**Kick-off: walk-behind vacuum glass lifter, 600 kg**

A rental firm wants a self-propelled robot that lets one operator fetch, carry and install heavy panes. Hirers change weekly. They overload it, drive it into sills and leave it in the rain, and the depot repairs it with ordinary tools. We plan 150 a year.

**Lifting**
- 600 kg drawn in, 350 kg level at full reach; 125% static proof load.
- Pane face 2.5 m ahead of the machine's front, over sills, trenches and planting where nothing can stand. Pane middle 4.4 m up, with 350 kg.
- Take 250 kg from a rack up to 70° off to either side.
- Pick panes lying flat, set them upright or overhead, and turn them to any angle in their own plane.
- Final sideways correction of 40 mm each way without re-steering.
- If one vacuum supply fails, what remains must hold twice the load.

**Moving**
- Through a 900 mm doorway with the pane-holding gear off; level carrying under a 2.7 m ceiling.
- 3.5 km/h on the flat; up a 10% ramp empty.
- At most 2,200 kg. Anything taken off to lighten it stays under 30 kg apiece.

**Power**
- 24 V with a 3.5 kW drive, as in the renter's other machines.
- Five hours of mixed work per charge; overnight recharge from 110 to 240 V.

**Making it**
- Build cost aim: €20,000.
- We are a steel fabricator. Dedicated tooling may cost €10,000 in all, and we have one boring machine.

The designer's answer:

## What the reach costs

Full reach governs, not the heaviest pane. With the boom level, the pane's face lies 2.75 m from the boom pivot drawn in and 4.75 m fully out. So 600 kg × 2.75 m and 350 kg × 4.75 m both put about 16 kN m on the pivot. About the front axle they differ: 600 × 1.18 = 708 kg m, against 350 × 3.18 = 1,113 kg m. The second sizes the counterweight.

## Getting a pane out there and back

| Choice | Option | At the brief's limits | Result |
|---|---|---|---|
| Lifting gear | Mast with fixed jib | 600 kg always hangs at full reach: 1,690 kg m, against 985 for 350 kg | Out |
| | Two-link arm | Two 2.2 m links folded to 2.75 m raise the elbow 1.7 m, to 2.9 m above the floor | Hits the ceiling |
| | Telescopic boom | Stays level while it shortens | Chosen |
| Extension of 2.0 m | One stage | Its tube is over 2 m long plus overlap, even drawn in | Too long |
| | Three powered stages | A third cylinder and its hoses ride near the tip | Heavy, costly |
| | Two powered, 700 mm each, and 600 mm by hand | 600 / 5 mm lead = 120 turns | Chosen |
| Stability ahead | Forward legs | Need ground where the brief allows none | Out |
| | Tail ballast | Works anywhere | Chosen |

The €20,000 aim decides the hand stage and a hand-set side swing. Both are used rarely and are held by pins.

## A narrow chassis that stays down

Two 12 mm cheeks form column, tail and keel in one piece. At full reach the front wheels carry about 20.5 kN. At the column's foot, 1.28 m behind, that gives 26 kN m. The cheeks alone, 239 mm deep, have 228 cm³: 115 MPa before the inner corner raises it. That corner gets 10 mm doublers.

Ballast is 24 side plates of 15 kg, 10 rear plates of 23 kg and 43 kg of filler in the tail. The machine's own weight leaves about 1,430 kg m at full reach; divided by 3.18 m, it tips at about 450 kg, 1.3 times the load.

The front wheels drive and are solid rubber. Twin rear wheels steer 80° each way on a kingpin through the tail. A swung head puts the pane up to 0.89 m off the centreline, well outside the wheels, so two folding legs reach out to 1.19 m.

## Three sections that slide and wear

The outer boom is welded plate. Inside run stock hollow sections of 150×100×5, 120×80×6 and 100×60×8. The last is the slimmest: at full reach the pane gives 6.3 kN m and the head about 2.5; 8.8 kN m over 51.5 cm³ is 171 MPa, about half of S355's yield. With longer levers the other two come to an estimated 190 MPa.

Nylon pads and strips carry the sliding. In the powered stages, shims take up tube tolerance and wear. Each stage cylinder is pinned at both ends, so boom bending does not load its rod sideways.

## Turning and holding the pane

In order outward come side swing, tilt and rotation. The swing has holes at 0, 40 and 70° for a tapered 25 mm pin; outermost holes at 80° would miss the rack by 10°. The stop lies at 80°, so the head can run 10° past its last hole and is brought back to it. Between those at 40 and 70° stand 14 mm of the 20 mm deck. At most 5.3 kN m on the pin, 75 mm out, is 71 kN: over 2 × 13.8 × 20 mm² that shears the plate at 128 MPa, against about 205 at yield. A cylinder tilts through a rocker and links, because a direct crank cannot cover half a turn. A self-locking worm drive rotates the frame without end.

Six cups with 350 mm lips each pull 5.2 kN at −60 kPa. With friction of 0.5, six hold 15.6 kN against 5.9 kN: 2.6 times. Two separate circuits feed three cups each; three alone hold 1.3 times. Twice would need ten cups at the boom's tip. I keep six up to 390 kg and report the shortfall above: heavier panes need four more cups, five on each circuit, for 2.2 times. These come off for full reach, where their weight costs tipping margin, and without them the limiter stops at 390 kg. Their arms, their hoses and a signal that tells the limiter they are on have still to be worked out. Both figures count on dry glass; the grip on wet panes is to be tested, and lowers them if friction falls short of 0.5.

## What each axis needs and gets

Oil runs at 14 MPa.

| Axis | Needs | Gets |
|---|---|---|
| Travel | 10% ramp empty, 2% rolling: 2.25 kN × 0.225 m = 510 N m | 3.5 kW through 50:1: 620 N m rated, 1,240 peak |
| Lift | 16.3 kN m pane + about 11.4 own weight = 28 | Two 63 mm cylinders: 87 kN × 0.438 m = 38 before friction; 34 at 15° down, where about 27 is needed |
| Boom stages | About 18 kN to draw 350 kg in on dry pads (estimate) | 32 kN pull |
| Side shift | 20.5 kN × 0.15 = 3.1 kN | 10.7 kN |
| Tilt | About 3.2 kN m, pane upright | 4.25; at its ends 2.6 against 2.3 |
| Rotation | 600 kg gripped 136 mm off centre | 800 N m |

Holding valves lock the boom and tilt cylinders. The transaxle is rated 2,500 kg against about 2,090 kg at full reach. Front wheels take 1,850 kg each, rear wheels 1,150 kg.

## Made by a fabricator

| Pieces | Material | Process |
|---|---|---|
| Chassis, outer boom, head | S355; S235 where lightly loaded | Laser-cut plate, some bent, welded; pivots bored after welding |
| Sliding sections, legs, tiller | S355 hollow section | Sawn, drilled |
| Hood | DC01, 2 mm | Laser or punch, bent |
| Ballast | S235 | Laser-cut |
| Kingpin, axle, hubs | S355 | Turned |
| Joint pins | 42CrMo4 | Turned; most hardened and ground |
| Bushes | Phosphor bronze | Turned |
| Pads, strips, rollers | PA6 | Milled or turned |
| Shims, hose trays | Stainless 304 | Laser-cut; trays bent |
| Cup frame arms, cup plates and hubs | Aluminium 6061-T6 | Sawn, milled or turned |
| Cup lips | EPDM | Compression moulded |

At 150 a year, castings would need patterns; plate needs only a cutting file. The lip's mould is the main dedicated tool. The main bushed pivots are plain tubes, turned near size and finished by the boring machine; its hours for 150 machines a year have yet to be reckoned.

Bought parts include wheels, transaxle, motor, cylinders, power pack, valves, slewing drive, pumps, batteries and controls.

## Hoses that follow 2 m of boom

A drag chain on the left ends on the hand stage, so it covers all three strokes. Oil for the stage cylinders runs up the right side. Red and blue hoses mark the two vacuum circuits. A swivel in the slewing drive's bore lets the frame turn endlessly. Leads leave the column above the steering arm, clear of its sweep.

## Building and mending it

1. Weld, bore and paint; press in bushes.
2. Fit axle, kingpin, tiller and legs.
3. Fit the units, batteries and ballast.
4. Nest the inner sections on the bench, pin the outer boom on, then slide them in.
5. Add head and cup frame, lay hoses, set the load limiter, proof-load and close the hood.

With a leg swung out, and the side panel and skirt off, a battery slides out sideways. Main pivots have grease nipples. Mouth pads and their shims change from the boom's mouth.

## Check against the brief

| Target | Verdict |
|---|---|
| 600 / 350 kg, 125% proof | **Missed** at 600 kg: boom and drives are sized for it, but the limiter stops at 390 kg until the four further cups are on. 350 kg: estimated 1.3 at full reach, at a machine mass of 1,920 kg; to be tested. Its proof load of 438 kg is within 3% of tipping at about 450, so the machine must be weighed first, and given more tail ballast if it falls short |
| 2.5 m ahead | Met: 2.86 m from the bumper |
| 4.4 m high | Met: 4.95 m at 60° lift |
| 250 kg at 70° | Met for angle: 300 kg pinned at 40° or 70°, both legs out; stability to be tested |
| Flat, upright, overhead, any angle | Met, but face down only with the boom 5° up or lower, and flat overhead only from 30° up |
| 40 mm correction | Met: 50 mm |
| Twice the load on one supply | **Missed** at 600 kg (1.3); holds to about 390 kg on dry glass, wet to be tested |
| 900 mm doorway | Met: 800 mm, 850 with the side shift at its end |
| 2.7 m ceiling | Met: 2.41 m, cup frame upright; 2.56 m turned to its diagonal |
| 2,200 kg | Estimated at 1,919 kg from the pieces; to be weighed |
| Under 30 kg apiece | Met for the ballast: heaviest plate 23 kg; the batteries, 45 kg each, stay in |
| 3.5 km/h, 10% ramp | Met for speed and torque: 4.0 km/h, 620 against 510 N m; grip on a wet ramp to be tested |
| 24 V, 3.5 kW | Met |
| Five hours | 3.6 kWh, of which lead-acid should give no more than 80%, allows 580 W on average; to be tested |
| Overnight charge | The charger takes 110 to 240 V; 150 Ah at 20 A is 7.5 h plus the tail; to be tested |
| Rain, hard use, depot repair | Seals, solid and foam-filled tyres and shims serve it; to be tested |
| One operator | Met, but steering at a stand takes about 320 N, so it is steered rolling |
| €20,000 | Not costed; hand stage, hand swing and cut plate serve it |
| €10,000 tooling | Not costed; the lip mould is the main item |

Other weak spots:
- Driving one rear wheel into a sill with the steering pinned brings its lock guide to about 250 MPa and the kingpin's top close to yield. That top must become thicker or be made of a stronger steel.
- A worn-in rear tyre of 434 mm clears the tail by 5 mm; if mud or grit jams there in trials, the tail must sit higher.
- The swing has no brake, so it is unpinned only with the boom level. A switch at the pin's head blocks lift and travel while the pin is out, but it can't keep the pin in. A latch must free the pin only with the boom level and with no more load than the limiter allows a swung head, or a laden head could swing into someone or tip the machine. Its bolt and magnet, their room beside the pin, their lead and a release by hand have still to be worked out.
- With the head swung and a leg folded, the limiter allows 150 kg and 25° of lift.
- Lowered without tilting, the cup frame can meet the ground before the boom reaches its low stop: as drawn, with the first stage 0.69 m out, at about 2° below level. Nothing senses the frame's turn, so the controller can't stop the boom there, and the operator has to tilt the frame by eye as it comes down. That stays open: it needs a turn sensor on the slewing drive, or a stop reckoned for the frame's full diagonal.

The model that follows still has six cups and no latch on the swing pin. No machine should go out to hirers before the four further cups, the latch, the stronger kingpin and a ground stop for the cup frame are in.

design.py (build123d, millimetres) builds the pieces and their assembly, and ends with product, the parts list, where each made piece names the folder of its shop programs. Its other words: bodies: what moves as one, the first standing still; joins: how the copies of a body hold; joints: a tree, each at 0 in the pose drawn; stops: copies that meet at the end of a range; loops: pins that close a linkage; couples: gears, screws, belts and cables; rolls: how it runs on the floor; springs: their two ends; cables: drawn only; order: each copy with the way it comes from, and how far; show: about six seconds of the product at work; along: threaded on before the wire is fixed; carries: the load of its use; yearly: how many are made in a year; spec: the ratings, loads, sizes and flows of such a product; drives: what moves each axis; tools: tool points with their payload. Part 1 of 6:

FILE: design.py
"""Walk-behind glazing robot, 600 kg: telescopic boom, swinging, tilting and turning head, six suction cups."""
import math
from typing import NamedTuple

from build123d import *


# X forward, Y left, Z up, origin on the floor under the front axle. Boom sizes are (along, up) from the pivot, drawn in.

# ---------------------------------------------------------------- pose and travel
LIFT, LIFT_LOW, LIFT_HIGH = 46, -15, 60
STAGE_OUT, STAGE_STROKE, STEM_STROKE = 690, 700, 600
TILT, TILT_LOW, TILT_HIGH = -29, -120, 60
ROLL = -18
SWING_LIMIT, STEER_LIMIT, TILLER_LIMIT, SHIFT = 80, 80, 60, 50
INDEX_ANGLES, SWING_ANGLES, INDEX_R = (-80, -40, 0, 40, 80), (-70, -40, 0, 40, 70), 75
LOCK_D, PEG_D, SWING_LOCK_D, LOCK_PLAY = 12, 16, 25, 0.1
SIDES = (-1, 1)

# ---------------------------------------------------------------- fits and screws
RUN, PRESS, BEARING_FIT, WELD_GAP = 0.06, 0.08, 0.03, 0.4
CLOSE_IN = 0.06  # a bush is bored E6 (ISO 4379), and closes to size as it is pressed in
PITCH = {3: 0.5, 4: 0.7, 5: 0.8, 6: 1, 8: 1.25, 10: 1.5, 12: 1.75, 16: 2, 20: 2.5}
CLEAR = {3: 3.4, 4: 4.5, 5: 5.5, 6: 6.6, 8: 9, 10: 11, 12: 13.5, 16: 17.5, 20: 21}
FLATS = {6: 10, 8: 13, 10: 16, 12: 18, 16: 24, 20: 30}
G14_D, G14_PITCH = 13.157, 1.337  # ISO 228 G1/4
PROX_D, PROX_L, PROX_GAP = 12, 50, 2  # inductive switches, IEC 60947-5-2
MAINS_GLAND_D, FINE_PITCH = 16, {12: 1, 16: 1.5}  # for these switches, and for the cable gland, EN 62444

# ---------------------------------------------------------------- wheels
FRONT_R, FRONT_BEAD, FRONT_Y, FRONT_DISH = 225, 127, 320, 8  # 10 inch rim
REAR_R, REAR_BEAD, REAR_Y, REAR_DISH = 203, 101.5, 177, 25  # 8 inch rim
TYRE_W, RIM_T, WHEEL_PCD, WHEEL_PILOT, HUB_FLANGE = 160, 4, 120, 86, 145

# ---------------------------------------------------------------- chassis
HALF_W, SKIN, FRAME_T = 300, 2, 6
RAIL_W, RAIL_H, RAIL_R, SKIRT_R, RAIL_Z = 50, 120, 10, 7.5, 65
RAIL_WALL, SKIRT_WALL = 8, 5
RAIL_TOP = RAIL_Z + RAIL_H
RAIL_X, SKIRT_SCREWS = -605, (-1300, -1080, -870, -660)
FLOOR_T = 6
FLOOR_TOP = RAIL_Z
BACK_X, KNEE_Z, LEAN, BULKHEAD_T = -1385, 190, 14, 6
SEAM_X, WALL_T = -570, 6
SOCKET_X, SOCKET, SOCKET_L, SOCKET_HOLE, SOCKET_HOLE_Y = -320, 100, 800, 17, 360
NOSE_X, BUMPER_Z, BUMPER_H, BUMPER_W, BUMPER_L = 265, 95, 160, 50, 640
HOOD_Z, CHAMFER, LIP_Z = 727, 45, 650
NOSE_LINE = ((SEAM_X + 0.5, HOOD_Z), (-275, 672), (10, 597), (185, 512), (NOSE_X, 452))
ARCH_R = 255
PIVOT_X, PIVOT_Z = -1575, 1185
COLUMN_Y, COLUMN_T, COLUMN_R, PIVOT_TUBE_D = 51, 12, 85, 80
COLUMN_OUT = COLUMN_Y + COLUMN_T
COLUMN_KNEE, HOSE_PORT = (-1405, 925), (-1575, 1010)
KEEL_Z, KEEL_DECK_T, NECK_R, DOUBLER_T = 312, 8, 35, 10
CABLE_PORT, CABLE_PORT_Z, HOSE_PORT_D = 40, 275, 70  # the cable port lies above all that turns with the steering arm
CABLE_WAYS = ((8, -8), (7, 8))  # each lead: diameter, left
FILLER_PLATES = 5
TAIL_X, TAIL_LOW, TAIL_HIGH, TAIL_T, TAIL_END_T = -1907, 437, 685, 12, 20
TAIL_UNDER = TAIL_LOW - TAIL_T
BRACE_Y, BRACE_KNEE, BRACE_TOP, BRACE_L, BRACE_T = 190, 660, 745, 160, 6
RAM_FOOT, RAM_Y, RAM_EYE_W, RAM_PIN_D = (-1325, 815), 115, 44, 35
RAM_EYE_R, RAM_BUSH_D = 32, 39  # wrapped bushes, ISO 3547
AXLE_CHEEK_Y, AXLE_CHEEK_T = 160, 12
BAR_D, BARS, SHIFT_RAM = 40, ((-135, 395), (130, 395)), (0, 400)
CARRIER_Y, CARRIER_T = 86, 12
CARRIER_BOLTS = [(x, FRONT_R + z) for x in (-62, 62) for z in (-45, 45)]
MOTOR_X, MOTOR_Z, MOTOR_BOLTS = -135, 272, [(y, z) for y in (-70, 70) for z in (-70, 70)]
SHIFT_BOLTS = [(x, z) for x in (-32, 32) for z in (-20, 20)]

# ---------------------------------------------------------------- hood fittings
RECESS, RECESS_W, RECESS_H, POCKET_DEPTH = (-1138, 585), 86, 80, 42
SWITCH_SCREW, SWITCH_DEPTH, STOP_PROUD = 32, 45, 10
HATCH, HATCH_W, HATCH_H = (-410, 440), 250, 310
HATCH_SCREWS = [(a * x, b * z) for x, z in ((112, 108), (80, 142)) for a in SIDES for b in SIDES]
LOUVRE_W, LOUVRE_H, LOUVRE_PITCH = 14, 6, 25
PANEL_LOUVRE_L, PANEL_LOUVRES = 80, [(x, 260 + LOUVRE_PITCH * k) for x in (-965, -840, -715) for k in range(10)]
HATCH_LOUVRE_L, HATCH_LOUVRES = 80, [(x, -112 + LOUVRE_PITCH * k) for x in (-48, 48) for k in range(10)]
LIP_SCREWS = [(x, 663) for x in (-1470, -1250, -1030, -810, -590)]
SEAM_ROWS, BACK_ROWS = (215, 350, 490, 625), (215, 332, 449, 566)
NOSE_SCREWS = [(-553, z) for z in SEAM_ROWS]
NOSE_FRONT_Z = 300
PLUG_CLIP = (-1125, 165)
MAINS_GLAND, MAINS_GLAND_SEAT = (28, -25), 15  # in the recess' corner

# ---------------------------------------------------------------- ballast, steering, stabilizers
BALLAST_T, SIDE_PLATES, REAR_PLATES = 20, 12, 10
SIDE_RODS, REAR_RODS = ((-1838, 568), (-1626, 568)), (513, 640)
SIDE_ROD_L, REAR_STUD_L = 660, TAIL_END_T + REAR_PLATES * BALLAST_T + 30
KING_X, KING_FOOT_Z, KING_LOW, KING_HIGH = -1775, 158, 363, 765
DISC_Z, DISC_T, DISC_R = 712, 8, 95
ARM_Z, ARM_H, ARM_W, ARM_WALL, ARM_BACK, ARM_FRONT = 800, 50, 60, 4, 320, 95
ARM_HUB_BACK, STEERING_DRAW = 45, 28
TILLER_X, TILLER_Z, TILLER_L, TILLER_D, TILLER_W, TILLER_WALL, TILLER_RAKE = -255, 895, 320, 70, 50, 3, 32
TILLER_BOLTS = ((-25, -70), (25, -70))
HUB_Y, HUB_L, AXLE_SEAT, REAR_AXLE_D = 110, 102, 112, 45
LEG_X, LEG_Y, LEG_Z, LEG, LEG_L, LEG_LUG_T, LEG_SWING = -520, 345, 84, 60, 830, 10, 85
LEG_PEG, LEG_GRIP = LEG / 2 + LOCK_D / 2 + 0.1, LEG + 2 + 2 * LEG_LUG_T
LEG_EYE_L, LEG_PIN_D, LEG_PIN_PLAY = 90, 25, 0.2
LEG_SWITCH_R, LEG_SWITCH_ANGLE, RAIL_PORT, RAIL_PORT_Z = 44, 78, 10, 168
ROLLER_Z, ROLLER_D, ROLLER_W, FORK_T, FORK_GAP = 55, 90, 30, 6, 32
ROLLER_SLEEVE = 18

# ---------------------------------------------------------------- under the hood
BATTERY, BATTERY_X, BATTERY_Y = (485, 170, 240), -1042, 164.5
BATTERY_STOP = (5, 120, 25)
BEARERS, BEARER_T, DECK_BOLT_Y, SPACER_Y = (-1180, -900, -650), 10, 35, 215
SHELF_X, SHELF_Z, SHELF_T, SHELF_HALF = (-1265, -585), 356, 6, 245
SHELF_TOP, SHELF_WING = SHELF_Z + SHELF_T, (-1325, -150)
# Each unit: its middle, half the spacing of its four screws, their thread.
POWER_PACK = ((-950, 155), (25, 76), 6)
VALVE_BANK = ((-1090, -64), (164, 35), 6)
CONTROLLER = ((-775, -165), (80, 55), 6)
PLC = ((-634, -135), (36, 58), 5)
CONTACTOR = ((-632, 158), (34, 30), 5)
FUSE = ((-1300, -197), (14, 36), 5)
FUSE_BOX = ((-622, 26), (24, 76), 5)
BOARD_BOX = ((-790, -2), (100, 67), 5)
CHARGER = ((-700, -160), (84, 50), 6)
PUMP = ((-440, 370), (70, 35), 6)
BOARDS, BOARD, BOARD_HOLES, BOARD_LIFT = ((-52, 0), (52, 0)), (100, 90, 1.6), (45, 40), 12  # in their box
BOARD_OUTPUTS, BOARD_SUPPLY, BOARD_INPUT = [(13 * k - 32.5, 32) for k in range(6)], (-25, -32), (12, -32)

# ---------------------------------------------------------------- boom
AXIS_V, PAD_GAP, PAD_PLAY, PAD_L, PAD_W = 225, 10, 0.4, 90, 50
PAD_SHIM, THIN_SHIM = 2, 1  # picked from 0.5 to 4 thick to suit the tubes, and changed as the nylon wears
INSERT_D, INSERT_L = 9, 6
PAD_SCREWS = [(a, b) for a in (-28, 28) for b in (-14, 14)]
# Stock hollow sections with the inner seam scarfed: EN 10219, and EN 10210 for the stem.
MIDDLE_H, MIDDLE_W, MIDDLE_WALL, MIDDLE_U = 150, 100, 5, (-135, 1465)
INNER_H, INNER_W, INNER_WALL, INNER_U = 120, 80, 6, (-115, 1512)
STEM_H, STEM_W, STEM_WALL, STEM_R, STEM_U = 100, 60, 8, 12, (350, 1640)
BOOM_Y, BOOM_T, DECK_T, BOOM_U = 66, 10, 10, (-190, 1350)
BOOM_OUT = BOOM_Y + BOOM_T
BOOM_LOW, BOOM_HIGH = AXIS_V - MIDDLE_H / 2 - PAD_GAP, AXIS_V + MIDDLE_H / 2 + PAD_GAP
BOOM_TOP = BOOM_HIGH + DECK_T
PAD_T, SIDE_PAD_T, BUTTON_T = [gap - shim - PAD_PLAY for gap, shim in ((PAD_GAP, PAD_SHIM), (BOOM_Y - MIDDLE_W / 2, PAD_SHIM), (BOOM_Y - MIDDLE_W / 2, THIN_SHIM))]
STRIP_T, STEM_STRIP_L, STEM_STRIP_W, STRIP_LIP_PLAY = (INNER_W - STEM_W) / 2 - INNER_WALL - PAD_PLAY, 205, (54, 80), 0.2
STRIP_KEEPER, STRIP_KEEPER_T, STRIP_KEEPER_SCREWS = (60, 72), 5, ((51, -45), (51, 45))
COLLAR_STRIP, STRIP_PEG_D, STRIP_PEGS = (106, 96), 25, [(a, b) for a in (-24, 24) for b in (-24, 24)]
PEG_COVER, PEG_COVER_T, PEG_COVER_SCREWS = (104, 92), 6, [(a, b) for a in (-43, 43) for b in (-37, 37)]
RAM_LUG, EAR, EAR_HOLE, MOUTH_BOSS = (1080, -16), (425, 445), (465, 355), (1310, 110)
RIBS, RIB_T, RIB_H, SPARE_HOLES = [605 + 240 * k for k in range(4)], 10, 6, ((770, 300), (1010, 300))
COVER_U, MOUTH_U, DECK_PAD_U, COVER_T = 1225, 1315, 1295, 8
COLLAR_U, COLLAR_WALL, COLLAR_PAD_U, GUSSET_V = 1355, 8, 1418, 354
COLLAR_GUSSET_V, COLLAR_GUSSET_T = (278, 410), 12
SHOE_FROM_TAIL, SHOE, DOWEL_D, DOWEL_L, DOWELS = 65, (120, 78), 10, 12, (-35, 35)
BUTTON_D, BUTTON_SPIGOT, STEM_BUTTON_U = 54, 25, 385
SLEEVE_U, END_PLATE_U, END_PLATE_T, STEM_LOCK_U, STEM_LOCK_HOLE = 1468, 1500, 20, 1484, 20.2
END_FACE = END_PLATE_U + END_PLATE_T
STEM_LOCK_SLOT, STEM_SWITCH = 25, (95, 364)
LEAD_D, LEAD_PITCH, LEAD_NUT_D, LEAD_NUT_L, LEAD_FLANGE_T, LEAD_PLATE_T, LEAD_SCREWS = 24, 5, 36, 40, 12, 10, ((-30, 0), (30, 0))
RAM_V, STAGE_Y, STAGE_L, ANCHOR_U, ANCHOR_T, BRACKET_T = 372, 40, 792, 400, 20, 20
STAGE_BORE, STAGE_ROD, STAGE_D, STAGE_VALVES = 63, 32, 73, (715, 1100)
BARREL_LUG_R, BARREL_LUG_T, BARREL_HEAD_W, BARREL_SOCKET, LUG_PLAY = 36, 15, 64, 13, 0.5
ROD_EYE_R, ROD_EYE_W, ROD_LUG_L, ROD_LUG_T, ROD_KEEPER_R, ROD_KEEPER_ANGLE = 28, 20, 33, 12, 21, -55  # GE 25 ball eyes, ISO 12240
BARREL_PIN_U, BARREL_LUG_Y = COLLAR_U - BARREL_LUG_R, STAGE_Y + BARREL_HEAD_W / 2 + LUG_PLAY
ROD_PINS_U, BRACKET_HALF = (ANCHOR_U + ANCHOR_T + ROD_LUG_L, END_PLATE_U - ROD_LUG_L), BARREL_LUG_Y + BARREL_LUG_T
PIVOT_D, BOSS_D, BOSS_SPIGOT, BOSS_PROUD, KEEPER_SCREW, KEEPER_T = 50, 124, 100, 10, 38, 6
TRAY_U, TRAY_V, TRAY_W, TRAY_H, TRAY_SCREWS = (400, 1090), 155, 64, 55, (-300, 0, 300)
HOSE_BLOCK_U, HOSE_BLOCK_L, HOSE_BLOCK_SCREW = 1070, 30, 16
CHAIN_TRAY_U, CHAIN_TRAY_W, CHAIN_TRAY_SCREW, CHAIN_BLOCK_U, CHAIN_BLOCK_OUT = (300, 1355), 88, (1290, 169), 1335, 45
BOOM_SENSOR, SENSOR_H, WIRE_V = ((400, 0), (58, 45), 5), 55, 85  # under the bottom deck
FILTER_U, FILTER_Y, FILTER_SCREW, FILTER_PORT, FILTER_TAP = 900, 31, 22, (30, 20), (23, 34)  # under the bottom deck
TANK, TANK_L, TANK_SCREW = (605, 100), 370, 120
MANIFOLDS, MANIFOLD, MANIFOLD_L, MANIFOLD_SCREW = (-65, 30), 30, 110, 42
CONSOLE_U, CONSOLE_V, CONSOLE_HALF, CONSOLE_POSTS = (-80, 185), 441, 78, [(u, y) for u in (-18, 165) for y in (-45, 45)]
HOSE_CLAMPS, ALARM = ((-20, 215), (205, 195)), (120, 10)
CHAIN_Y, CHAIN_W, CHAIN_H, CHAIN_V, CHAIN_PITCH = 137, 42, 30, (174, 412), 50
# The chain's bend rolls half as far as the stem travels: from the tray's back end to 20 short of its block, over all 2000 mm.
CHAIN_LOOP_U, CHAIN_ARM_U, CHAIN_ARM_T = CHAIN_TRAY_U[0] - STAGE_OUT / 2, 1550, 10

# ---------------------------------------------------------------- head; sizes are (along, up) from the swing axis, but NOSE_PINS from the boom pivot
NOSE_PINS, NOSE_T, PIN_D = ((1500, 455), (1720, 70)), 10, 25
SWING_U, SWING_V = 1850, 230
SWING_PLATE_Y = STEM_W / 2 + NOSE_T + 0.5
SWING_DECKS, STOP_DECK_T, INDEX_DECK_T, SWING_DECK_R = (155, 285), 12, 20, 108
BIG_PIN_D, KNUCKLE_L, KNUCKLE_D, BUSH_D, BUSH_FLANGE, TONGUE_T = 40, 154, 70, 48, 2, 15
SWING_HEAD_D, SWING_KEEPER, SWING_SWITCH = 74, (-29, 0), (-58, 0)
FORK_PLATE_T, PRONG_L, PRONG_W, HEAD_WEB_T = 20, 65, 16, 15
FORK_HALF = KNUCKLE_L / 2 + BUSH_FLANGE + 0.5
HEAD_Y, HEAD_T, HEAD_BACK = 67, 10, 115
TRUNNION, TILT_PIN, ROCKER_PIVOT = (-19, 545), (399, 172), (209, 192)
TRUNNION_SCREW_R, ROCKER_HUB_D, LINK_EYE_R = 26, 45, 28
SMALL_BUSH_D, TRUNNION_BUSH_L, GREASE_WAY = 30, 20, 3
ROCKER_L, LINK_L, CRANK_R, CRANK_ANGLE = 315, 310, 140, 59
LINK_Y, LINK_T, ROCKER_Y, ROCKER_T, CRANK_T, TILT_EYE_W = 20.5, 15, 36, 12, 15, 40
BASE_N, BASE_T, BASE_R, SLEW_L = 120, 15, 135, 75
SLEW_BOLT_R, SWIVEL_SCREW_R = 62, 33
RING_BOLTS = [(a * y, b * z) for y, z in ((62, 86), (86, 62)) for a in SIDES for b in SIDES]

# ---------------------------------------------------------------- cup frame; N is measured from the tilt pin toward the pane
HUB_N, HUB_T, HUB_PLATE = BASE_N + BASE_T + SLEW_L, 12, 260
SPINE, SPINE_SLEEVE, SPINE_SLEEVE_L, SPINE_BOLT, SPINE_ROOT = 80, 90, 530, 200, 70
FRAME_N = HUB_N + HUB_T + SPINE_SLEEVE / 2
CUP_Y, CUP_Z = 470, 880
CUP_SETTINGS, KNOB_BOSS = [CUP_Y + 70 * k for k in range(-3, 2)], 12
CROSS, CROSS_WALL, CROSS_SLEEVE, SLEEVE_WALL, CROSS_HALF = 50, 4, 60, 4.5, 580
TEE_L, STUB_SOCKET_L, STUB_BOLT, SLIDER_L = 150, 135, 155, 80
TEE_BOLT, SPINE_TIP = 57, 50
STEM_D, CUP_STEM_L, CUP_HUB_L, CUP_HUB_STANDOFF = 25, 173, 60, 125
CUP_D, CUP_T, CUP_BOSS, LIP_D, CUP_BOLT_R, CUP_PORT_R = 290, 16, 6, 350, 45, 85
CUP_BALL_D, CUP_BALL_W = 42, 16  # GE 25 spherical plain bearing


# ================================================================ helpers
class Lobe(NamedTuple):
    """A circle that an outline wraps round."""
    x: float
    y: float
    r: float


def polar(r, degrees):
    return r * math.cos(math.radians(degrees)), r * math.sin(math.radians(degrees))


def heading(a, b):
    return math.degrees(math.atan2(b[1] - a[1], b[0] - a[0]))


def shifted(a, b):
    return a[0] + b[0], a[1] + b[1]


def corners(half):
    return [(a * half[0], b * half[1]) for a in SIDES for b in SIDES]


def both_sides(*right):
    """An outline that is symmetric about x = 0, from its right half."""
    return [*right, *[Lobe(-c[0], *c[1:]) if isinstance(c, Lobe) else (-c[0], *c[1:]) for c in reversed(right) if c[0]]]


def outline(*points):
    """A face through sharp corners (x, y), rounded corners (x, y, r) and lobes."""
    if sum(a[0] * b[1] - b[0] * a[1] for a, b in zip(points, points[1:] + points[:1])) < 0:
        points = points[::-1]
    runs = []
    for a, b in zip(points, points[1:] + points[:1]):
        ra, rb = (c.r if isinstance(c, Lobe) else 0 for c in (a, b))
        angle = heading(a, b) + math.degrees(math.asin((ra - rb) / math.dist(a[:2], b[:2])))
        runs.append([Vector(*shifted(a, polar(ra, angle - 90))), Vector(*shifted(b, polar(rb, angle - 90))), Vector(*polar(1, angle))])
    for k, c in enumerate(points):
        if len(c) == 3 and not isinstance(c, Lobe):
            setback = c[2] * math.tan(math.radians(runs[k - 1][2].get_angle(runs[k][2])) / 2)
            runs[k - 1][1] -= runs[k - 1][2] * setback
            runs[k][0] += runs[k][2] * setback
    edges = []
    for k, (start, end, _) in enumerate(runs):
        if (start - runs[k - 1][1]).length > 1e-6:
            edges.append(Edge.make_tangent_arc(runs[k - 1][1], runs[k - 1][2], start))
        edges.append(Edge.make_line(start, end))
    return Face(Wire(edges))


def holes(d, *spots):
    with Locations(*spots):
        Circle(d / 2, mode=Mode.SUBTRACT)


def window(w, h, r, *spots):
    with Locations(*spots):
        RectangleRounded(w, h, r, mode=Mode.SUBTRACT)


def slot(length, w, *spots):
    with Locations(*spots):
        SlotOverall(length, w, mode=Mode.SUBTRACT)


def stop_slot(middle, limit, peg_d):
    """The arc in which a stop peg runs."""
    arc = Edge.make_three_point_arc(*[(*polar(INDEX_R, middle + a), 0) for a in (-limit, 0, limit)])
    SlotArc(arc, peg_d + 0.6, mode=Mode.SUBTRACT)


def spin(*profile, axis=Plane.XY, mode=Mode.ADD):
    """Revolves (radius, length) corners about the normal of a plane."""
    revolve(axis.location * Plane.XZ.location * outline(*profile), Axis(axis.origin, axis.z_dir), mode=mode)


def rod(d, start, end, mode=Mode.ADD):
    way = Vector(end) - Vector(start)
    add(Solid.make_cylinder(d / 2, way.length, Plane(start, z_dir=way)), mode=mode)


def drill(d, start, end):
    rod(d, start, end, Mode.SUBTRACT)


def tap(d, start, way, depth, pitch=None):
    """A blind thread, with its core drilled three pitches deeper."""
    pitch, start, way = pitch or PITCH[d], Vector(start), Vector(way)
    drill(d, start, start + way * depth)
    drill(round(d - pitch, 1), start, start + way * (depth + 3 * pitch))


def block(x, y, z, r=0, mode=Mode.ADD):
    """A box between limits, with its upright edges rounded by r."""
    face = outline(*[(a, b, r) if r else (a, b) for a, b in ((x[0], y[0]), (x[1], y[0]), (x[1], y[1]), (x[0], y[1]))])
    extrude(Pos(0, 0, z[0]) * face, z[1] - z[0], dir=(0, 0, 1), mode=mode)


def hexagon(flats, z, at=Plane.XY, mode=Mode.ADD):
    face = outline(*[polar(flats / math.sqrt(3), 60 * k) for k in range(6)])
    extrude(at.location * Pos(0, 0, z[0]) * face, z[1] - z[0], dir=at.z_dir, mode=mode)


def box_tube(w, h, wall, length, r=None):
    """Hollow section along Z."""
    r = r or 2 * wall
    block((-w / 2, w / 2), (-h / 2, h / 2), (0, length), r)
    block((wall - w / 2, w / 2 - wall), (wall - h / 2, h / 2 - wall), (0, length), r - wall, Mode.SUBTRACT)


def fold(plane, a, b, angle, t, r):
    """Bends sheet along a-b and gives the flange's plane: x runs from a to b, y out along the flange, which lies to the left."""
    root = plane.location * Pos(*a) * Rot(0, 0, heading(a, b))
    centre, length = t + r if angle > 0 else -r, math.dist(a, b)
    hinge = Plane(root * Pos(0, 0, centre))
    section = root * Plane.XZ.location * outline((0, 0), (length, 0), (length, t), (0, t))
    revolve(section, Axis(hinge.origin, hinge.x_dir * math.copysign(1, angle)), abs(angle))
    return Plane(root * Pos(0, 0, centre) * Rot(angle, 0, 0) * Pos(0, 0, -centre))


def flange(plane, t, *points):
    extrude(plane.location * outline(*points), t, dir=plane.z_dir)


def setback(angle, outer_r):
    return outer_r * math.tan(math.radians(abs(angle)) / 2)


def louvres(length, spots):
    """Punched hoods that rise from the top face and open toward -y."""
    def hood(x, y, z):
        foot = [(x + a * length / 2, y + b * LOUVRE_W / 2, z) for a, b in ((-1, -1), (1, -1), (1, 1), (-1, 1))]
        left, right = [(x + a * (length / 2 - LOUVRE_H), y - LOUVRE_W / 2, z + LOUVRE_H) for a in SIDES]
        facets = (foot, (foot[0], foot[1], right, left), (foot[1], foot[2], right), (foot[2], foot[3], left, right), (foot[3], foot[0], left))
        return Solid(Shell([Face(Wire.make_polygon(f)) for f in facets])).fix()
    add([hood(x, y, SKIN) for x, y in spots])
    add([hood(x, y, 0) for x, y in spots], mode=Mode.SUBTRACT)


def lean_x(z):
    """The front face of the bulkhead at a height."""
    return BACK_X - max(z - KNEE_Z, 0) * math.tan(math.radians(LEAN))


def up_slope(z):
    return (z - KNEE_Z) / math.cos(math.radians(LEAN))


def inside_nose(depth, front=NOSE_X):
    """The nose's side line, a depth under its top."""
    ways = [heading(a, b) for a, b in zip(NOSE_LINE, NOSE_LINE[1:])]
    knees = [shifted(p, polar(depth / math.cos(math.radians(a - b) / 2), (a + b) / 2 - 90)) for p, a, b in zip(NOSE_LINE[1:], ways, ways[1:])]
    (x0, z0), (x1, z1) = [(p[0], p[1] - depth / math.cos(math.radians(a))) for p, a in ((NOSE_LINE[0], ways[0]), (NOSE_LINE[-1], ways[-1]))]
    return [(x0, z0), *knees, (front, z1 + (front - x1) * math.tan(math.radians(ways[-1])))]


def ram_top(lift):
    return shifted((PIVOT_X, PIVOT_Z), polar(math.hypot(*RAM_LUG), lift + heading((0, 0), RAM_LUG)))


def ram_length(lift):
    return math.dist(RAM_FOOT, ram_top(lift))


def crank_pin(tilt):
    return shifted(TILT_PIN, polar(CRANK_R, tilt + CRANK_ANGLE))


def rocker_pin(tilt):
    span = math.dist(ROCKER_PIVOT, crank_pin(tilt))
    spread = math.degrees(math.acos((ROCKER_L ** 2 + span ** 2 - LINK_L ** 2) / (2 * ROCKER_L * span)))
    return shifted(ROCKER_PIVOT, polar(ROCKER_L, heading(ROCKER_PIVOT, crank_pin(tilt)) + spread))


def tilt_length(tilt):
    return math.dist(TRUNNION, rocker_pin(tilt))


PANEL_SCREWS = [(lean_x(z) + 22, z) for z in BACK_ROWS] + [(SEAM_X - 20, z) for z in SEAM_ROWS]
FRAME_SCREWS = PANEL_SCREWS + LIP_SCREWS + NOSE_SCREWS + [shifted(HATCH, s) for s in HATCH_SCREWS]
STOP_SLEEVE = 16
TILLER_STOP = (TILLER_D + STOP_SLEEVE) / 2 + 0.1, 45
TILLER_STOPS = TILLER_STOP, polar(math.hypot(*TILLER_STOP), 180 - heading((0, 0), TILLER_STOP) + TILLER_LIMIT)
LEG_STOP = polar(LEG_PEG * math.sqrt(2), 135 - LEG_SWING)
LEG_LOCK = polar(LEG_PEG / math.sin(math.radians(LEG_SWING / 2)), 180 - LEG_SWING / 2)
LEG_SWITCH = polar(LEG_SWITCH_R, LEG_SWITCH_ANGLE)
PISTON_L, GLAND_L = 40, 45
RAM_BARREL, RAM_CHAMBER = 735, 110
RAM_ROD_L = ram_length(LIFT_LOW) - RAM_CHAMBER
RAM_STROKE = ram_length(LIFT_HIGH) - ram_length(LIFT_LOW)
TILT_BORE, TILT_GLAND, TILT_TAIL = 70, 55, 475
TILT_STROKE = tilt_length(TILT_LOW) - tilt_length(TILT_HIGH)
TILT_ROD_L = tilt_length(TILT_LOW) - (TILT_GLAND - GLAND_L - PISTON_L)


# ================================================================ chassis
def make_floor():
    half = HALF_W - 12
    with BuildPart() as part:
        with BuildSketch():
            add(outline(*[(x, y) for y, x in both_sides((half, BACK_X), (half, SOCKET_X - SOCKET / 2))]))
            holes(20, (-1340, -150), (-1340, 150), (-470, 0))  # drains
            holes(6, *[shifted(CHARGER[0], c) for c in corners(CHARGER[1])], *[(x, s * (HALF_W - RAIL_W / 2)) for x in SKIRT_SCREWS for s in SIDES])
        extrude(amount=FLOOR_T)
    return part.part


def make_side_rail():
    """Its thick wall carries the stabilizer's lugs."""
    port = Vector(RAIL_Z + RAIL_H / 2 - RAIL_PORT_Z, 0, LEG_X + LEG_SWITCH[0] - RAIL_X)
    with BuildPart() as part:
        box_tube(RAIL_H, RAIL_W, RAIL_WALL, SOCKET_X - SOCKET / 2 - RAIL_X, RAIL_R)
        drill(RAIL_PORT, port - Vector(0, RAIL_W, 0), port + Vector(0, RAIL_W, 0))  # for the lead of the leg's switch
    return part.part


SKIRT_X, KEY_HOLE = BACK_X + 1, 13


def make_skirt():
    """Screwed to the floor; with it off, a battery slides out sideways."""
    with BuildPart() as part:
        box_tube(RAIL_H, RAIL_W, SKIRT_WALL, RAIL_X - 1 - SKIRT_X, SKIRT_R)
        for x in SKIRT_SCREWS:
            drill(CLEAR[6], (0, 0, x - SKIRT_X), (RAIL_H, 0, x - SKIRT_X))
            drill(KEY_HOLE, (0, 0, x - SKIRT_X), (-RAIL_H, 0, x - SKIRT_X))
        clip = Vector(RAIL_Z + RAIL_H / 2 - PLUG_CLIP[1], 0, PLUG_CLIP[0] - SKIRT_X)
        drill(5, clip, clip - Vector(0, RAIL_W, 0))
    return part.part


def make_socket_tube():
    with BuildPart() as part:
        box_tube(SOCKET, SOCKET, 5, SOCKET_L)
        for s in SIDES:
            drill(SOCKET_HOLE, (0, -SOCKET, SOCKET_L / 2 + s * SOCKET_HOLE_Y), (0, SOCKET, SOCKET_L / 2 + s * SOCKET_HOLE_Y))
    return part.part


def make_bumper():
    with BuildPart() as part:
        box_tube(BUMPER_W, BUMPER_H, 4, BUMPER_L)
    return part.part


def make_bumper_cap():
    with BuildPart() as part:
        with BuildSketch():
            RectangleRounded(BUMPER_W - 4, BUMPER_H - 4, 8)
            holes(16, (0, -35), (0, 35))
        extrude(amount=6)
    return part.part


def make_bulkhead():
    """The leaning back wall; its two horns close the column braces."""
    radius, top = 10, up_slope(HOOD_Z)
    start = setback(LEAN, radius + BULKHEAD_T)
    with BuildPart() as part:
        with BuildSketch():
            add(outline(*both_sides((HALF_W, start), (HALF_W, up_slope(HOOD_Z - CHAMFER)), (HALF_W - CHAMFER, top), (BRACE_Y, top), (BRACE_Y, BRACE_KNEE),
                                    (COLUMN_OUT + 0.2, BRACE_TOP), (COLUMN_OUT + 0.2, up_slope(TAIL_LOW)))))
        extrude(amount=BULKHEAD_T)
        skirt = fold(Plane.XY, (HALF_W, start), (-HALF_W, start), -LEAN, BULKHEAD_T, radius)
        drop = KNEE_Z - RAIL_Z + FLOOR_T - start
        flange(skirt, BULKHEAD_T, (0, 0), (2 * HALF_W, 0), (2 * HALF_W, drop), (0, drop))
    return part.part


NECK = RAM_FOOT[0] + 45, KEEL_Z - KEEL_DECK_T


def make_column_cheek():
    """Column, tail and keel in one plate."""
    back, end = PIVOT_X - COLUMN_R, TAIL_X + TAIL_END_T
    with BuildPart() as part:
        with BuildSketch():
            add(outline((SEAM_X - WALL_T, FLOOR_TOP), (SEAM_X - WALL_T, NECK[1]), (*NECK, NECK_R), Lobe(*RAM_FOOT, 45), (*COLUMN_KNEE, 80), Lobe(PIVOT_X, PIVOT_Z, COLUMN_R),
                        (back, TAIL_HIGH), (end, TAIL_HIGH), (end, TAIL_LOW), (lean_x(TAIL_LOW), TAIL_LOW), (BACK_X, KNEE_Z), (BACK_X, FLOOR_TOP)))
            holes(PIVOT_TUBE_D + WELD_GAP, (PIVOT_X, PIVOT_Z))
            holes(60 + WELD_GAP, RAM_FOOT)
            holes(HOSE_PORT_D, HOSE_PORT)
            holes(CLEAR[16], *SIDE_RODS)
        extrude(amount=COLUMN_T)
    return part.part


def make_neck_doubler():
    """Lies on the cheek where the boom's whole moment turns into the keel"""
    low, high, reach = 150, 520, NECK[0] + 130
    with BuildPart() as part:
        with BuildSketch():
            add(outline((BACK_X, low), (reach, low, 60), (reach, NECK[1]), (*NECK, NECK_R), (NECK[0], high, 60), (lean_x(high), high), (BACK_X, KNEE_Z)))
        extrude(amount=DOUBLER_T)
    return part.part


def make_keel_deck():
    """Closes the keel against twist; its wings take the thrust of the axle cheeks"""
    front, wing = SEAM_X - WALL_T, AXLE_CHEEK_Y + AXLE_CHEEK_T + 6
    with BuildPart() as part:
        with BuildSketch():
            add(outline(*[(c[1], c[0], *c[2:]) for c in both_sides((wing, front), (wing, front - 100, 20), (COLUMN_OUT, front - 200, 40), (COLUMN_OUT, NECK[0] + NECK_R + 5))]))
            holes(8, *[(x, s * DECK_BOLT_Y) for x in BEARERS for s in SIDES])
        extrude(amount=KEEL_DECK_T)
    return part.part


def make_tail_filler():
    """Ballast between the cheeks; with it the machine stands under 1.3 times its load at full reach"""
    back = KING_X + 53
    with BuildPart() as part:
        with BuildSketch():
            add(outline((back, TAIL_LOW + 1, 6), (-1475, TAIL_LOW + 1, 6), (-1500, 625, 10), (-1570, TAIL_HIGH - 1, 10), (back, TAIL_HIGH - 1, 6)))
            holes(CLEAR[16] + 2.5, SIDE_RODS[1])
        extrude(amount=BALLAST_T)
    return part.part


def make_column_back():
    with BuildPart() as part:
        with BuildSketch():
            Rectangle(2 * COLUMN_Y, 400, align=(Align.CENTER, Align.MIN))
            holes(CABLE_PORT, (0, CABLE_PORT_Z))
        extrude(amount=8)
    return part.part


def make_column_front():
    with BuildPart() as part:
        with BuildSketch():
            Rectangle(2 * COLUMN_Y, 190, align=(Align.CENTER, Align.MIN))
        extrude(amount=8)
    return part.part


def make_brace_gusset():
    with BuildPart() as part:
        with BuildSketch():
            add(outline((COLUMN_OUT, 380), (BRACE_Y, 500), (BRACE_Y, BRACE_KNEE), (COLUMN_OUT, BRACE_TOP)))
        extrude(amount=BRACE_T)
    return part.part


def make_brace_cover():
    width, radius, wall = BRACE_L - BRACE_T, 8, 5
    angle = heading((0, 0), (BRACE_TOP - BRACE_KNEE, BRACE_Y - COLUMN_OUT))
    back = setback(angle, radius + wall)
    slope = math.dist((BRACE_Y, BRACE_KNEE), (COLUMN_OUT, BRACE_TOP)) - back - wall / math.tan(math.radians(angle))
    with BuildPart() as part:
        with BuildSketch():
            add(outline((-width / 2, 500), (width / 2, 500), (width / 2, BRACE_KNEE - back), (-width / 2, BRACE_KNEE - back)))
        extrude(amount=wall)
        shoulder = fold(Plane.XY, (-width / 2, BRACE_KNEE - back), (width / 2, BRACE_KNEE - back), -angle, wall, radius)
        flange(shoulder, wall, (0, 0), (width, 0), (width, slope), (0, slope))
    return part.part


def make_tail_top():
    with BuildPart() as part:
        with BuildSketch():
            add(outline(*[(x - KING_X, y, 10) for y, x in both_sides((90, TAIL_X), (90, PIVOT_X - COLUMN_R))]))
            holes(100 + WELD_GAP, (0, 0))
        extrude(amount=TAIL_T)
    return part.part


def make_tail_bottom():
    """Lies between the ballast stacks and level with them, for the rear tyres pass under it in a turn"""
    with BuildPart() as part:
        with BuildSketch():
            add(outline(*[(x - KING_X, y, 10) for y, x in both_sides((COLUMN_OUT, TAIL_X), (COLUMN_OUT, lean_x(TAIL_LOW) - 7))]))
            holes(100 + WELD_GAP, (0, 0))
        extrude(amount=TAIL_T)
    return part.part


def make_tail_end():
    with BuildPart() as part:
        with BuildSketch():
            add(outline(*both_sides((COLUMN_OUT, TAIL_LOW), (COLUMN_OUT, TAIL_HIGH))))
            holes(16, *[(0, z) for z in REAR_RODS])
        extrude(amount=TAIL_END_T)
    return part.part


def make_steering_tube():
    """Seats for two 32010 tapered roller bearings, and for the seal under them"""
    top, seat = KING_HIGH - KING_LOW, (80 - BEARING_FIT) / 2
    with BuildPart() as part:
        spin((41, -8), (49, -8), (50, -7), (50, top - 1), (49, top), (41, top), (seat, top - 1), (seat, top - 20), (36, top - 20), (36, 20), (seat, 20), (seat, -7))
    return part.part


def make_steering_disc():
    with BuildPart() as part:
        with BuildSketch():
            Circle(DISC_R)
            holes(100 + WELD_GAP, (0, 0))
            holes(PEG_D + 0.8, *[polar(INDEX_R, a) for a in INDEX_ANGLES])
            stop_slot(180, STEER_LIMIT, PEG_D)
        extrude(amount=DISC_T)
    return part.part


def bored_tube(outside, bore, length, greased=True):
    with BuildPart() as part:
        spin((bore / 2 + 0.8, 0), (outside / 2 - 1, 0), (outside / 2, 1), (outside / 2, length - 1), (outside / 2 - 1, length), (bore / 2 + 0.8, length), (bore / 2, length - 0.8), (bore / 2, 0.8))
        if greased:  # between the two bushes
            drill(6, (0, 0, length / 2), (-outside, 0, length / 2))
    return part.part


def make_pivot_tube():
    return bored_tube(PIVOT_TUBE_D, 60, 2 * COLUMN_OUT)


def make_ram_tube():
    return bored_tube(60, RAM_PIN_D, 2 * RAM_Y - RAM_EYE_W - 1, greased=False)


def make_cross_wall():
    half, top = HALF_W - SKIN - FRAME_T, HOOD_Z - SKIN - 0.5
    with BuildPart() as part:
        with BuildSketch():
            add(outline(*both_sides((HALF_W - RAIL_W, FLOOR_TOP), (HALF_W - RAIL_W, RAIL_TOP), (half, RAIL_TOP), (half, top - 40), (half - 40, top))))
            window(480, 210, 40, (0, 575))
            holes(60, (-230, 290), (230, 290))
        extrude(amount=WALL_T)
    return part.part


def make_axle_cheek():
    back, front = SOCKET_X - SOCKET / 2, SOCKET_X + SOCKET / 2
    with BuildPart() as part:
        with BuildSketch():
            add(outline((SEAM_X, FLOOR_TOP), (back, FLOOR_TOP), (back, RAIL_TOP), (front, RAIL_TOP), (front, BUMPER_Z), (-45, BUMPER_Z, 10), Lobe(0, FRONT_R, -45),
                        (45, BUMPER_Z, 10), (NOSE_X, BUMPER_Z), (NOSE_X, 340), Lobe(*BARS[1], 50), (SEAM_X, BARS[1][1] + 50)))
            holes(BAR_D, *BARS)
            holes(51, SHIFT_RAM)
            window(150, 180, 40, (-165, 240))
            window(130, 160, 40, (150, 225))
            holes(8, *[shifted(SHIFT_RAM, s) for s in SHIFT_BOLTS])
            holes(6, *[shifted(PUMP[0], c) for c in corners(PUMP[1])])
        extrude(amount=AXLE_CHEEK_T)
        tap(6, (NOSE_X, NOSE_FRONT_Z, AXLE_CHEEK_T / 2), (-1, 0, 0), 12)
    return part.part


def make_side_frame():
    """Carries the hood's panels, and in the recess' corner the gland of the mains lead"""
    top, front = LIP_Z + 25, SOCKET_X + SOCKET / 2 - 5
    (a, b), (x, z) = (RECESS_W / 2, RECESS_H / 2), shifted(MAINS_GLAND, (-MAINS_GLAND_SEAT, MAINS_GLAND_SEAT))
    with BuildPart() as part:
        with BuildSketch():
            add(outline((RAIL_X, RAIL_TOP), (front, RAIL_TOP), (front, 612), (SEAM_X, top - 3), (SEAM_X - 5, top), (lean_x(top), top), (BACK_X, KNEE_Z), (BACK_X + 45, KNEE_Z, 10),
                        (lean_x(645) + 45, 645, 15), (RECESS[0] - 75, 645, 15), (RECESS[0] - 75, 520, 15), (RECESS[0] + 75, 520, 15), (RECESS[0] + 75, 645, 15), (RAIL_X, 645, 15)))
            with Locations(RECESS):
                add(outline((-a, -b, 4), (x, -b, 4), (x, z, MAINS_GLAND_SEAT), (a, z, 4), (a, b, 4), (-a, b, 4)), mode=Mode.SUBTRACT)
            holes(MAINS_GLAND_D, shifted(RECESS, MAINS_GLAND))
            window(HATCH_W - 50, HATCH_H - 50, 12, HATCH)
            holes(6, *FRAME_SCREWS)
        extrude(amount=FRAME_T)
    return part.part


def make_switch_pocket():
    wall, radius = 2, 2
    half = RECESS_W / 2 + 2 - radius
    with BuildPart() as part:
        with BuildSketch():
            Rectangle(2 * half, RECESS_H + 10)
            holes(42, (0, 0))
            holes(CLEAR[5], *[(s * SWITCH_SCREW, 0) for s in SIDES])
        extrude(amount=wall)
        for s in SIDES:
            leg = fold(Plane.XY, (s * half, s * (RECESS_H / 2 + 5)), (s * half, -s * (RECESS_H / 2 + 5)), 90, wall, radius)
            flange(leg, wall, (0, 0), (RECESS_H + 10, 0), (RECESS_H + 10, POCKET_DEPTH - wall - radius), (0, POCKET_DEPTH - wall - radius))
    return part.part


def make_battery_stop():
    with BuildPart() as part:
        Box(BATTERY_STOP[0], BATTERY_STOP[2], BATTERY_STOP[1])
    return part.part


def make_shelf_bearer():
    """Also holds the batteries down"""
    with BuildPart() as part:
        with BuildSketch():
            RectangleRounded(40, 480, 5)
            holes(CLEAR[8], *[(0, s * DECK_BOLT_Y) for s in SIDES])
            holes(8, *[(0, s * SPACER_Y) for s in SIDES])
        extrude(amount=BEARER_T)
    return part.part


def spacer(outside, wall, length):
    with BuildPart() as part:
        with BuildSketch():
            Circle(outside / 2)
            holes(outside - 2 * wall, (0, 0))
        extrude(amount=length)
    return part.part


def peg(d, length):
    with BuildPart() as part:
        rod(d, (0, 0, 0), (0, 0, length))
    return part.part


def make_shelf_spacer():
    return spacer(20, 5, SHELF_Z - KEEL_Z - BEARER_T)


def make_shelf():
    back, front = SHELF_X
    with BuildPart() as part:
        with BuildSketch():
            add(outline((front, -SHELF_HALF, 10), (front, SHELF_HALF, 10), (back, SHELF_HALF, 10), (back, SHELF_WING[1], 10), (*SHELF_WING, 10), (SHELF_WING[0], -SHELF_HALF, 10)))
            holes(CLEAR[8], *[(x, s * SPACER_Y) for x in BEARERS for s in SIDES])
            for middle, half, thread in (POWER_PACK, VALVE_BANK, CONTROLLER, PLC, CONTACTOR, FUSE, FUSE_BOX, BOARD_BOX):
                holes(thread, *[shifted(middle, c) for c in corners(half)])
        extrude(amount=SHELF_T)
    return part.part


def make_driver_board():
    """Six low-side outputs for valve coils"""
    with BuildPart() as part:
        with BuildSketch():
            Rectangle(*BOARD[:2])
            holes(3.2, *corners(BOARD_HOLES))
        extrude(amount=BOARD[2])
    return part.part


# ================================================================ hood
def make_hood_top():
    radius = 2
    back = setback(45, radius + SKIN)
    half, slope, lip = HALF_W - CHAMFER - back, CHAMFER * math.sqrt(2) - 2 * back, HOOD_Z - CHAMFER - back - LIP_Z
    front, rear, column = SEAM_X - 0.5, lean_x(HOOD_Z - SKIN) + 1, RAM_FOOT[0] + 47
    brace = lean_x(HOOD_Z - SKIN) + BRACE_L / math.cos(math.radians(LEAN)) + 8
    lean = [lean_x(z) + 1.5 - rear for z in (HOOD_Z - CHAMFER, LIP_Z)]
    with BuildPart() as part:
        with BuildSketch():
            add(outline(*[(c[1], c[0], *c[2:]) for c in both_sides((half, front), (half, rear), (BRACE_Y + 2, rear), (BRACE_Y + 2, brace, 3), (COLUMN_OUT + 2, brace, 3), (COLUMN_OUT + 2, column, 3))]))
        extrude(amount=SKIN)
        for s in SIDES:
            along = (lambda x: x - rear) if s > 0 else (lambda x: front - x)
            ends = [(x, s * half) for x in (rear, front)[::s]]
            chamfer_face = fold(Plane.XY, *ends, -45, SKIN, radius)
            flange(chamfer_face, SKIN, (along(rear), 0), (along(front), 0), (along(front), slope), (along(rear + lean[0]), slope))
            ends = sorted((along(x), slope) for x in (rear + lean[0], front))
            lip_face = fold(chamfer_face, *ends, -45, SKIN, radius)
            flange(lip_face, SKIN, *[(along(x) - ends[0][0], y) for x, y in ((rear + lean[0], 0), (front, 0), (front, lip), (rear + lean[1], lip))])
        for x, z in LIP_SCREWS:
            drill(CLEAR[6], (x, -HALF_W, z - HOOD_Z + SKIN), (x, HALF_W, z - HOOD_Z + SKIN))
    return part.part


NOSE_PLANE = Plane(Pos(NOSE_LINE[0][0], 0, NOSE_LINE[0][1]) * Rot(0, -heading(*NOSE_LINE[:2]), 0) * Rot(0, 0, -90) * Pos(0, 0, -SKIN))


def make_nose_top():
    """Four facets, each with a chamfer flange on both sides."""
    radius = 2
    back = setback(45, radius + SKIN)
    half, slope = HALF_W - CHAMFER - back, CHAMFER * math.sqrt(2) - back
    ways = [heading(a, b) for a, b in zip(NOSE_LINE, NOSE_LINE[1:])]
    turns = [0, *[a - b for a, b in zip(ways, ways[1:])], 0]
    drop, relief = CHAMFER + SKIN, 4
    plane = Plane(NOSE_PLANE.location * Pos(-half, 0))
    with BuildPart() as part:
        for k, (a, b) in enumerate(zip(NOSE_LINE, NOSE_LINE[1:])):
            first, last = k == 0, k == len(ways) - 1
            length = math.dist(a, b) - setback(turns[k], radius + SKIN) - setback(turns[k + 1], radius + SKIN)
            start = SKIN * math.tan(math.radians(-ways[0])) if first else 0
            flange(plane, SKIN, (0, start), (2 * half, start), (2 * half, length), (0, length))
            root = (start if first else relief, length if last else length - relief)
            rim = (drop * math.tan(math.radians(-ways[0])) if first else setback(turns[k], drop), length - setback(turns[k + 1], drop))
            for s in SIDES:
                along = (lambda y: y - root[0]) if s < 0 else (lambda y: root[1] - y)
                wing = fold(plane, *[(half + s * half, y) for y in root[::-s]], -45, SKIN, radius)
                flange(wing, SKIN, (along(root[0]), 0), (along(root[1]), 0), (along(rim[1]), slope), (along(rim[0]), slope))
            if not last:
                plane = fold(plane, (0, length), (2 * half, length), -turns[k + 1], SKIN, radius)
    return part.part


def make_nose_panel():
    with BuildPart() as part:
        with BuildSketch():
            front = NOSE_X + SKIN
            add(outline(*inside_nose(CHAMFER + 1.5, front), (front, BUMPER_Z + BUMPER_H + 1), (ARCH_R, BUMPER_Z + BUMPER_H + 1), Lobe(0, FRONT_R, -ARCH_R + 2),
                        (-ARCH_R, RAIL_TOP + 1), (NOSE_LINE[0][0], RAIL_TOP + 1)))
            window(HATCH_W - 50, HATCH_H - 50, 12, HATCH)
            holes(CLEAR[6], *NOSE_SCREWS, *[shifted(HATCH, s) for s in HATCH_SCREWS])
        extrude(amount=SKIN)
    return part.part


def make_nose_front():
    half = HALF_W - SKIN
    with BuildPart() as part:
        with BuildSketch():
            add(outline(*both_sides((half, BUMPER_Z + BUMPER_H + 1), (half, inside_nose(CHAMFER + 1.5)[-1][1]), (HALF_W - CHAMFER - 1, NOSE_LINE[-1][1]))))
            holes(CLEAR[6], *[(s * (AXLE_CHEEK_Y + AXLE_CHEEK_T / 2), NOSE_FRONT_Z) for s in SIDES])
        extrude(amount=SKIN)
    return part.part

def make_right_panel():
    low, high = RAIL_TOP + 1, LIP_Z - 1
    with BuildPart() as part:
        with BuildSketch():
            add(outline((BACK_X + 2, low), (SEAM_X - 0.5, low), (SEAM_X - 0.5, high), (lean_x(high) + 1, high)))
            with Locations(RECESS):
                Rectangle(RECESS_W, RECESS_H, mode=Mode.SUBTRACT)
            holes(CLEAR[6], *PANEL_SCREWS)
        extrude(amount=SKIN)
        louvres(PANEL_LOUVRE_L, PANEL_LOUVRES)
    return part.part


def make_left_panel():
    return mirror(make_right_panel(), Plane.YZ)


def make_hatch():
    with BuildPart() as part:
        with BuildSketch():
            Rectangle(HATCH_W, HATCH_H)
            holes(CLEAR[6], *HATCH_SCREWS)
        extrude(amount=SKIN)
        louvres(HATCH_LOUVRE_L, HATCH_LOUVRES)
    return part.part


# ================================================================ ballast
def make_side_weight():
    back = TAIL_X + 2
    with BuildPart() as part:
        with BuildSketch():
            add(outline((back, TAIL_UNDER + 1, 6), (lean_x(TAIL_UNDER) - 40, TAIL_UNDER + 1, 25), (lean_x(TAIL_HIGH) - 40, TAIL_HIGH - 1, 25), (back, TAIL_HIGH - 1, 6)))
            slot(125, 28, (-1726, 640))
            holes(CLEAR[16], *SIDE_RODS)
        extrude(amount=BALLAST_T)
    return part.part


def make_rear_weight():
    half = COLUMN_OUT + SIDE_PLATES * BALLAST_T
    with BuildPart() as part:
        with BuildSketch():
            add(outline(*both_sides((half, TAIL_UNDER + 1, 10), (half, TAIL_HIGH - 1, 10))))
            window(105, 36, 10, (-128, 622), (128, 622))
            holes(CLEAR[16], *[(0, z) for z in REAR_RODS])
        extrude(amount=BALLAST_T)
    return part.part


# ================================================================ front axle and side shift
def make_carrier_plate():
    with BuildPart() as part:
        with BuildSketch():
            add(outline(Lobe(*BARS[0], 50), (-90, 155, 15), (-36, 155), Lobe(0, FRONT_R, -36), (36, 155), (90, 155, 15), Lobe(*BARS[1], 50)))
            holes(KNUCKLE_D + WELD_GAP, *BARS)
            holes(CLEAR[12], *CARRIER_BOLTS)
            holes(56, SHIFT_RAM)
        extrude(amount=CARRIER_T)
    return part.part


def make_shift_pad():
    """Takes the end of the shift cylinder's rod."""
    with BuildPart() as part:
        with BuildSketch():
            Circle(38)
            holes(CLEAR[16], (0, 0))
        extrude(amount=10)
    return part.part


def make_shift_sleeve():
    return bored_tube(KNUCKLE_D, BUSH_D, 2 * (AXLE_CHEEK_Y - SHIFT - BUSH_FLANGE))


def make_shift_bar():
    r, length = (BAR_D - RUN) / 2, 2 * (AXLE_CHEEK_Y + AXLE_CHEEK_T)
    with BuildPart() as part:
        spin((0, 0), (r - 1, 0), (r, 1), (r, length - 1), (r - 1, length), (0, length))
        tap(10, (0, 0, 0), (0, 0, 1), 20)
        tap(10, (0, 0, length), (0, 0, -1), 20)
    return part.part


def flanged_bush(bore, outside, length, flange_d, flange_t):
    r, seat = (bore + CLOSE_IN) / 2, (outside + PRESS) / 2
    with BuildPart() as part:
        spin((r + 0.5, flange_t), (flange_d / 2, flange_t), (flange_d / 2, 0), (seat, 0), (seat, 1 - length), (seat - 0.5, -length), (r + 0.5, -length), (r, 0.5 - length), (r, flange_t - 0.5))
    return part.part


def make_big_bush():
    return flanged_bush(BIG_PIN_D, BUSH_D, 40, 62, BUSH_FLANGE)


def make_pivot_bush():
    return flanged_bush(PIVOT_D, 60, 45, 76, BOOM_Y - COLUMN_OUT - 0.5)


def make_small_bush():
    """In a link it is pressed in with its hole under the grease nipple."""
    r, seat = (PIN_D + CLOSE_IN) / 2, (SMALL_BUSH_D + PRESS) / 2
    with BuildPart() as part:
        spin((r + 0.5, 0), (seat, 0), (seat, 1 - LINK_T), (seat - 0.5, -LINK_T), (r + 0.5, -LINK_T), (r, 0.5 - LINK_T), (r, -0.5))
        drill(GREASE_WAY, (0, 0, -LINK_T / 2), (SMALL_BUSH_D, 0, -LINK_T / 2))
    return part.part


def headed_pin(d, grip, play=RUN, head_d=None):
    """Its head bears at z = 0; a cap is screwed to its tip."""
    r, head = (d - play) / 2, (head_d or d + 14) / 2
    with BuildPart() as part:
        spin((0, 5), (head - 1, 5), (head, 4), (head, 0), (r, 0), (r, 1 - grip), (r - 1, -grip), (0, -grip))
        tap(10, (0, 0, -grip), (0, 0, 1), 20)
    return part.part


def pin_cap(d):
    with BuildPart() as part:
        with BuildSketch():
            Circle(d / 2)
            holes(CLEAR[10], (0, 0))
        extrude(amount=5)
    return part.part


def make_big_cap():
    return pin_cap(54)


def make_small_cap():
    return pin_cap(38)


# ================================================================ steering
def make_kingpin():
    top, shoulder, seat = ARM_Z + ARM_H, KING_HIGH + 14, (50 + BEARING_FIT) / 2
    with BuildPart() as part:
        spin((0, KING_FOOT_Z), (33, KING_FOOT_Z), (35, KING_FOOT_Z + 2), (35, KING_LOW - 1), (34, KING_LOW), (seat, KING_LOW), (seat, KING_LOW + 25), (24.5, KING_LOW + 26),
             (24.5, KING_HIGH - 26), (25, KING_HIGH - 25), (25, KING_HIGH - 5), (24.5, KING_HIGH - 4), (21, KING_HIGH - 4), (21, KING_HIGH - 1), (22.5, KING_HIGH - 1),
             (22.5, shoulder - 1), (21.5, shoulder), (17.4, shoulder), (17.4, top - 1), (16.4, top), (0, top))  # M45 x 1.5 for a KMK9 nut
        drill(REAR_AXLE_D, (0, -35, REAR_R), (0, 35, REAR_R))
        drill(12.2, (0, -20, ARM_Z + ARM_H / 2), (0, 20, ARM_Z + ARM_H / 2))
    return part.part


def make_rear_axle():
    r = (REAR_AXLE_D - 0.2) / 2
    stub = (r, -0.5), (r - 0.5, 0), (17.5, 0), (17.5, 83.5), (16.5, 84.5), (8.2, 84.5), (8.2, 89.5), (10, 89.5), (10, 116), (8.5, 117.5), (0, 117.5)
    half = [(radius, AXLE_SEAT + z) for radius, z in stub]
    with BuildPart() as part:
        spin(*half, *[(r, -z) for r, z in reversed(half)])
    return part.part


def make_rear_hub():
    """Seats for two 6207 bearings"""
    face, pilot, seat = REAR_Y + REAR_DISH - HUB_Y, WHEEL_PILOT / 2 - 0.1, (72 - BEARING_FIT) / 2
    with BuildPart() as part:
        spin((37, 0), (45, 0), (46, 1), (46, face - 12), (HUB_FLANGE / 2, face - 12), (HUB_FLANGE / 2, face), (pilot, face), (pilot, HUB_L - 1), (pilot - 1, HUB_L),
             (37, HUB_L), (seat, HUB_L - 1), (seat, 70), (32, 70), (32, 19), (seat, 19), (seat, 1))
        with Locations((0, 0, face)), PolarLocations(WHEEL_PCD / 2, 5):
            Hole(6, 12)
    return part.part


def make_hub_spacer():
    return spacer(44, 4, 51)


def make_axle_washer():
    with BuildPart() as part:
        with BuildSketch():
            Circle(23)
            holes(CLEAR[20], (0, 0))
        extrude(amount=5)
    return part.part


def make_steering_arm():
    """Z runs forward to the hub, X down."""
    with BuildPart() as part:
        box_tube(ARM_H, ARM_W, ARM_WALL, ARM_BACK - ARM_HUB_BACK)
        for x, _ in TILLER_BOLTS:
            drill(10.2, (0, -ARM_W, ARM_BACK + TILLER_X + x), (0, ARM_W, ARM_BACK + TILLER_X + x))
    return part.part


def make_arm_hub():
    """The arm's solid front end: the cross bolt clamps it to the kingpin, and the steering lock drops through it."""
    with BuildPart() as part:
        block((-ARM_H / 2, ARM_H / 2), (-ARM_W / 2, ARM_W / 2), (-ARM_HUB_BACK, ARM_FRONT))
        drill(35, (-ARM_H, 0, 0), (ARM_H, 0, 0))
        drill(PEG_D + 1, (-ARM_H, 0, INDEX_R), (ARM_H, 0, INDEX_R))
        drill(12.2, (0, -ARM_W, 0), (0, ARM_W, 0))
    return part.part
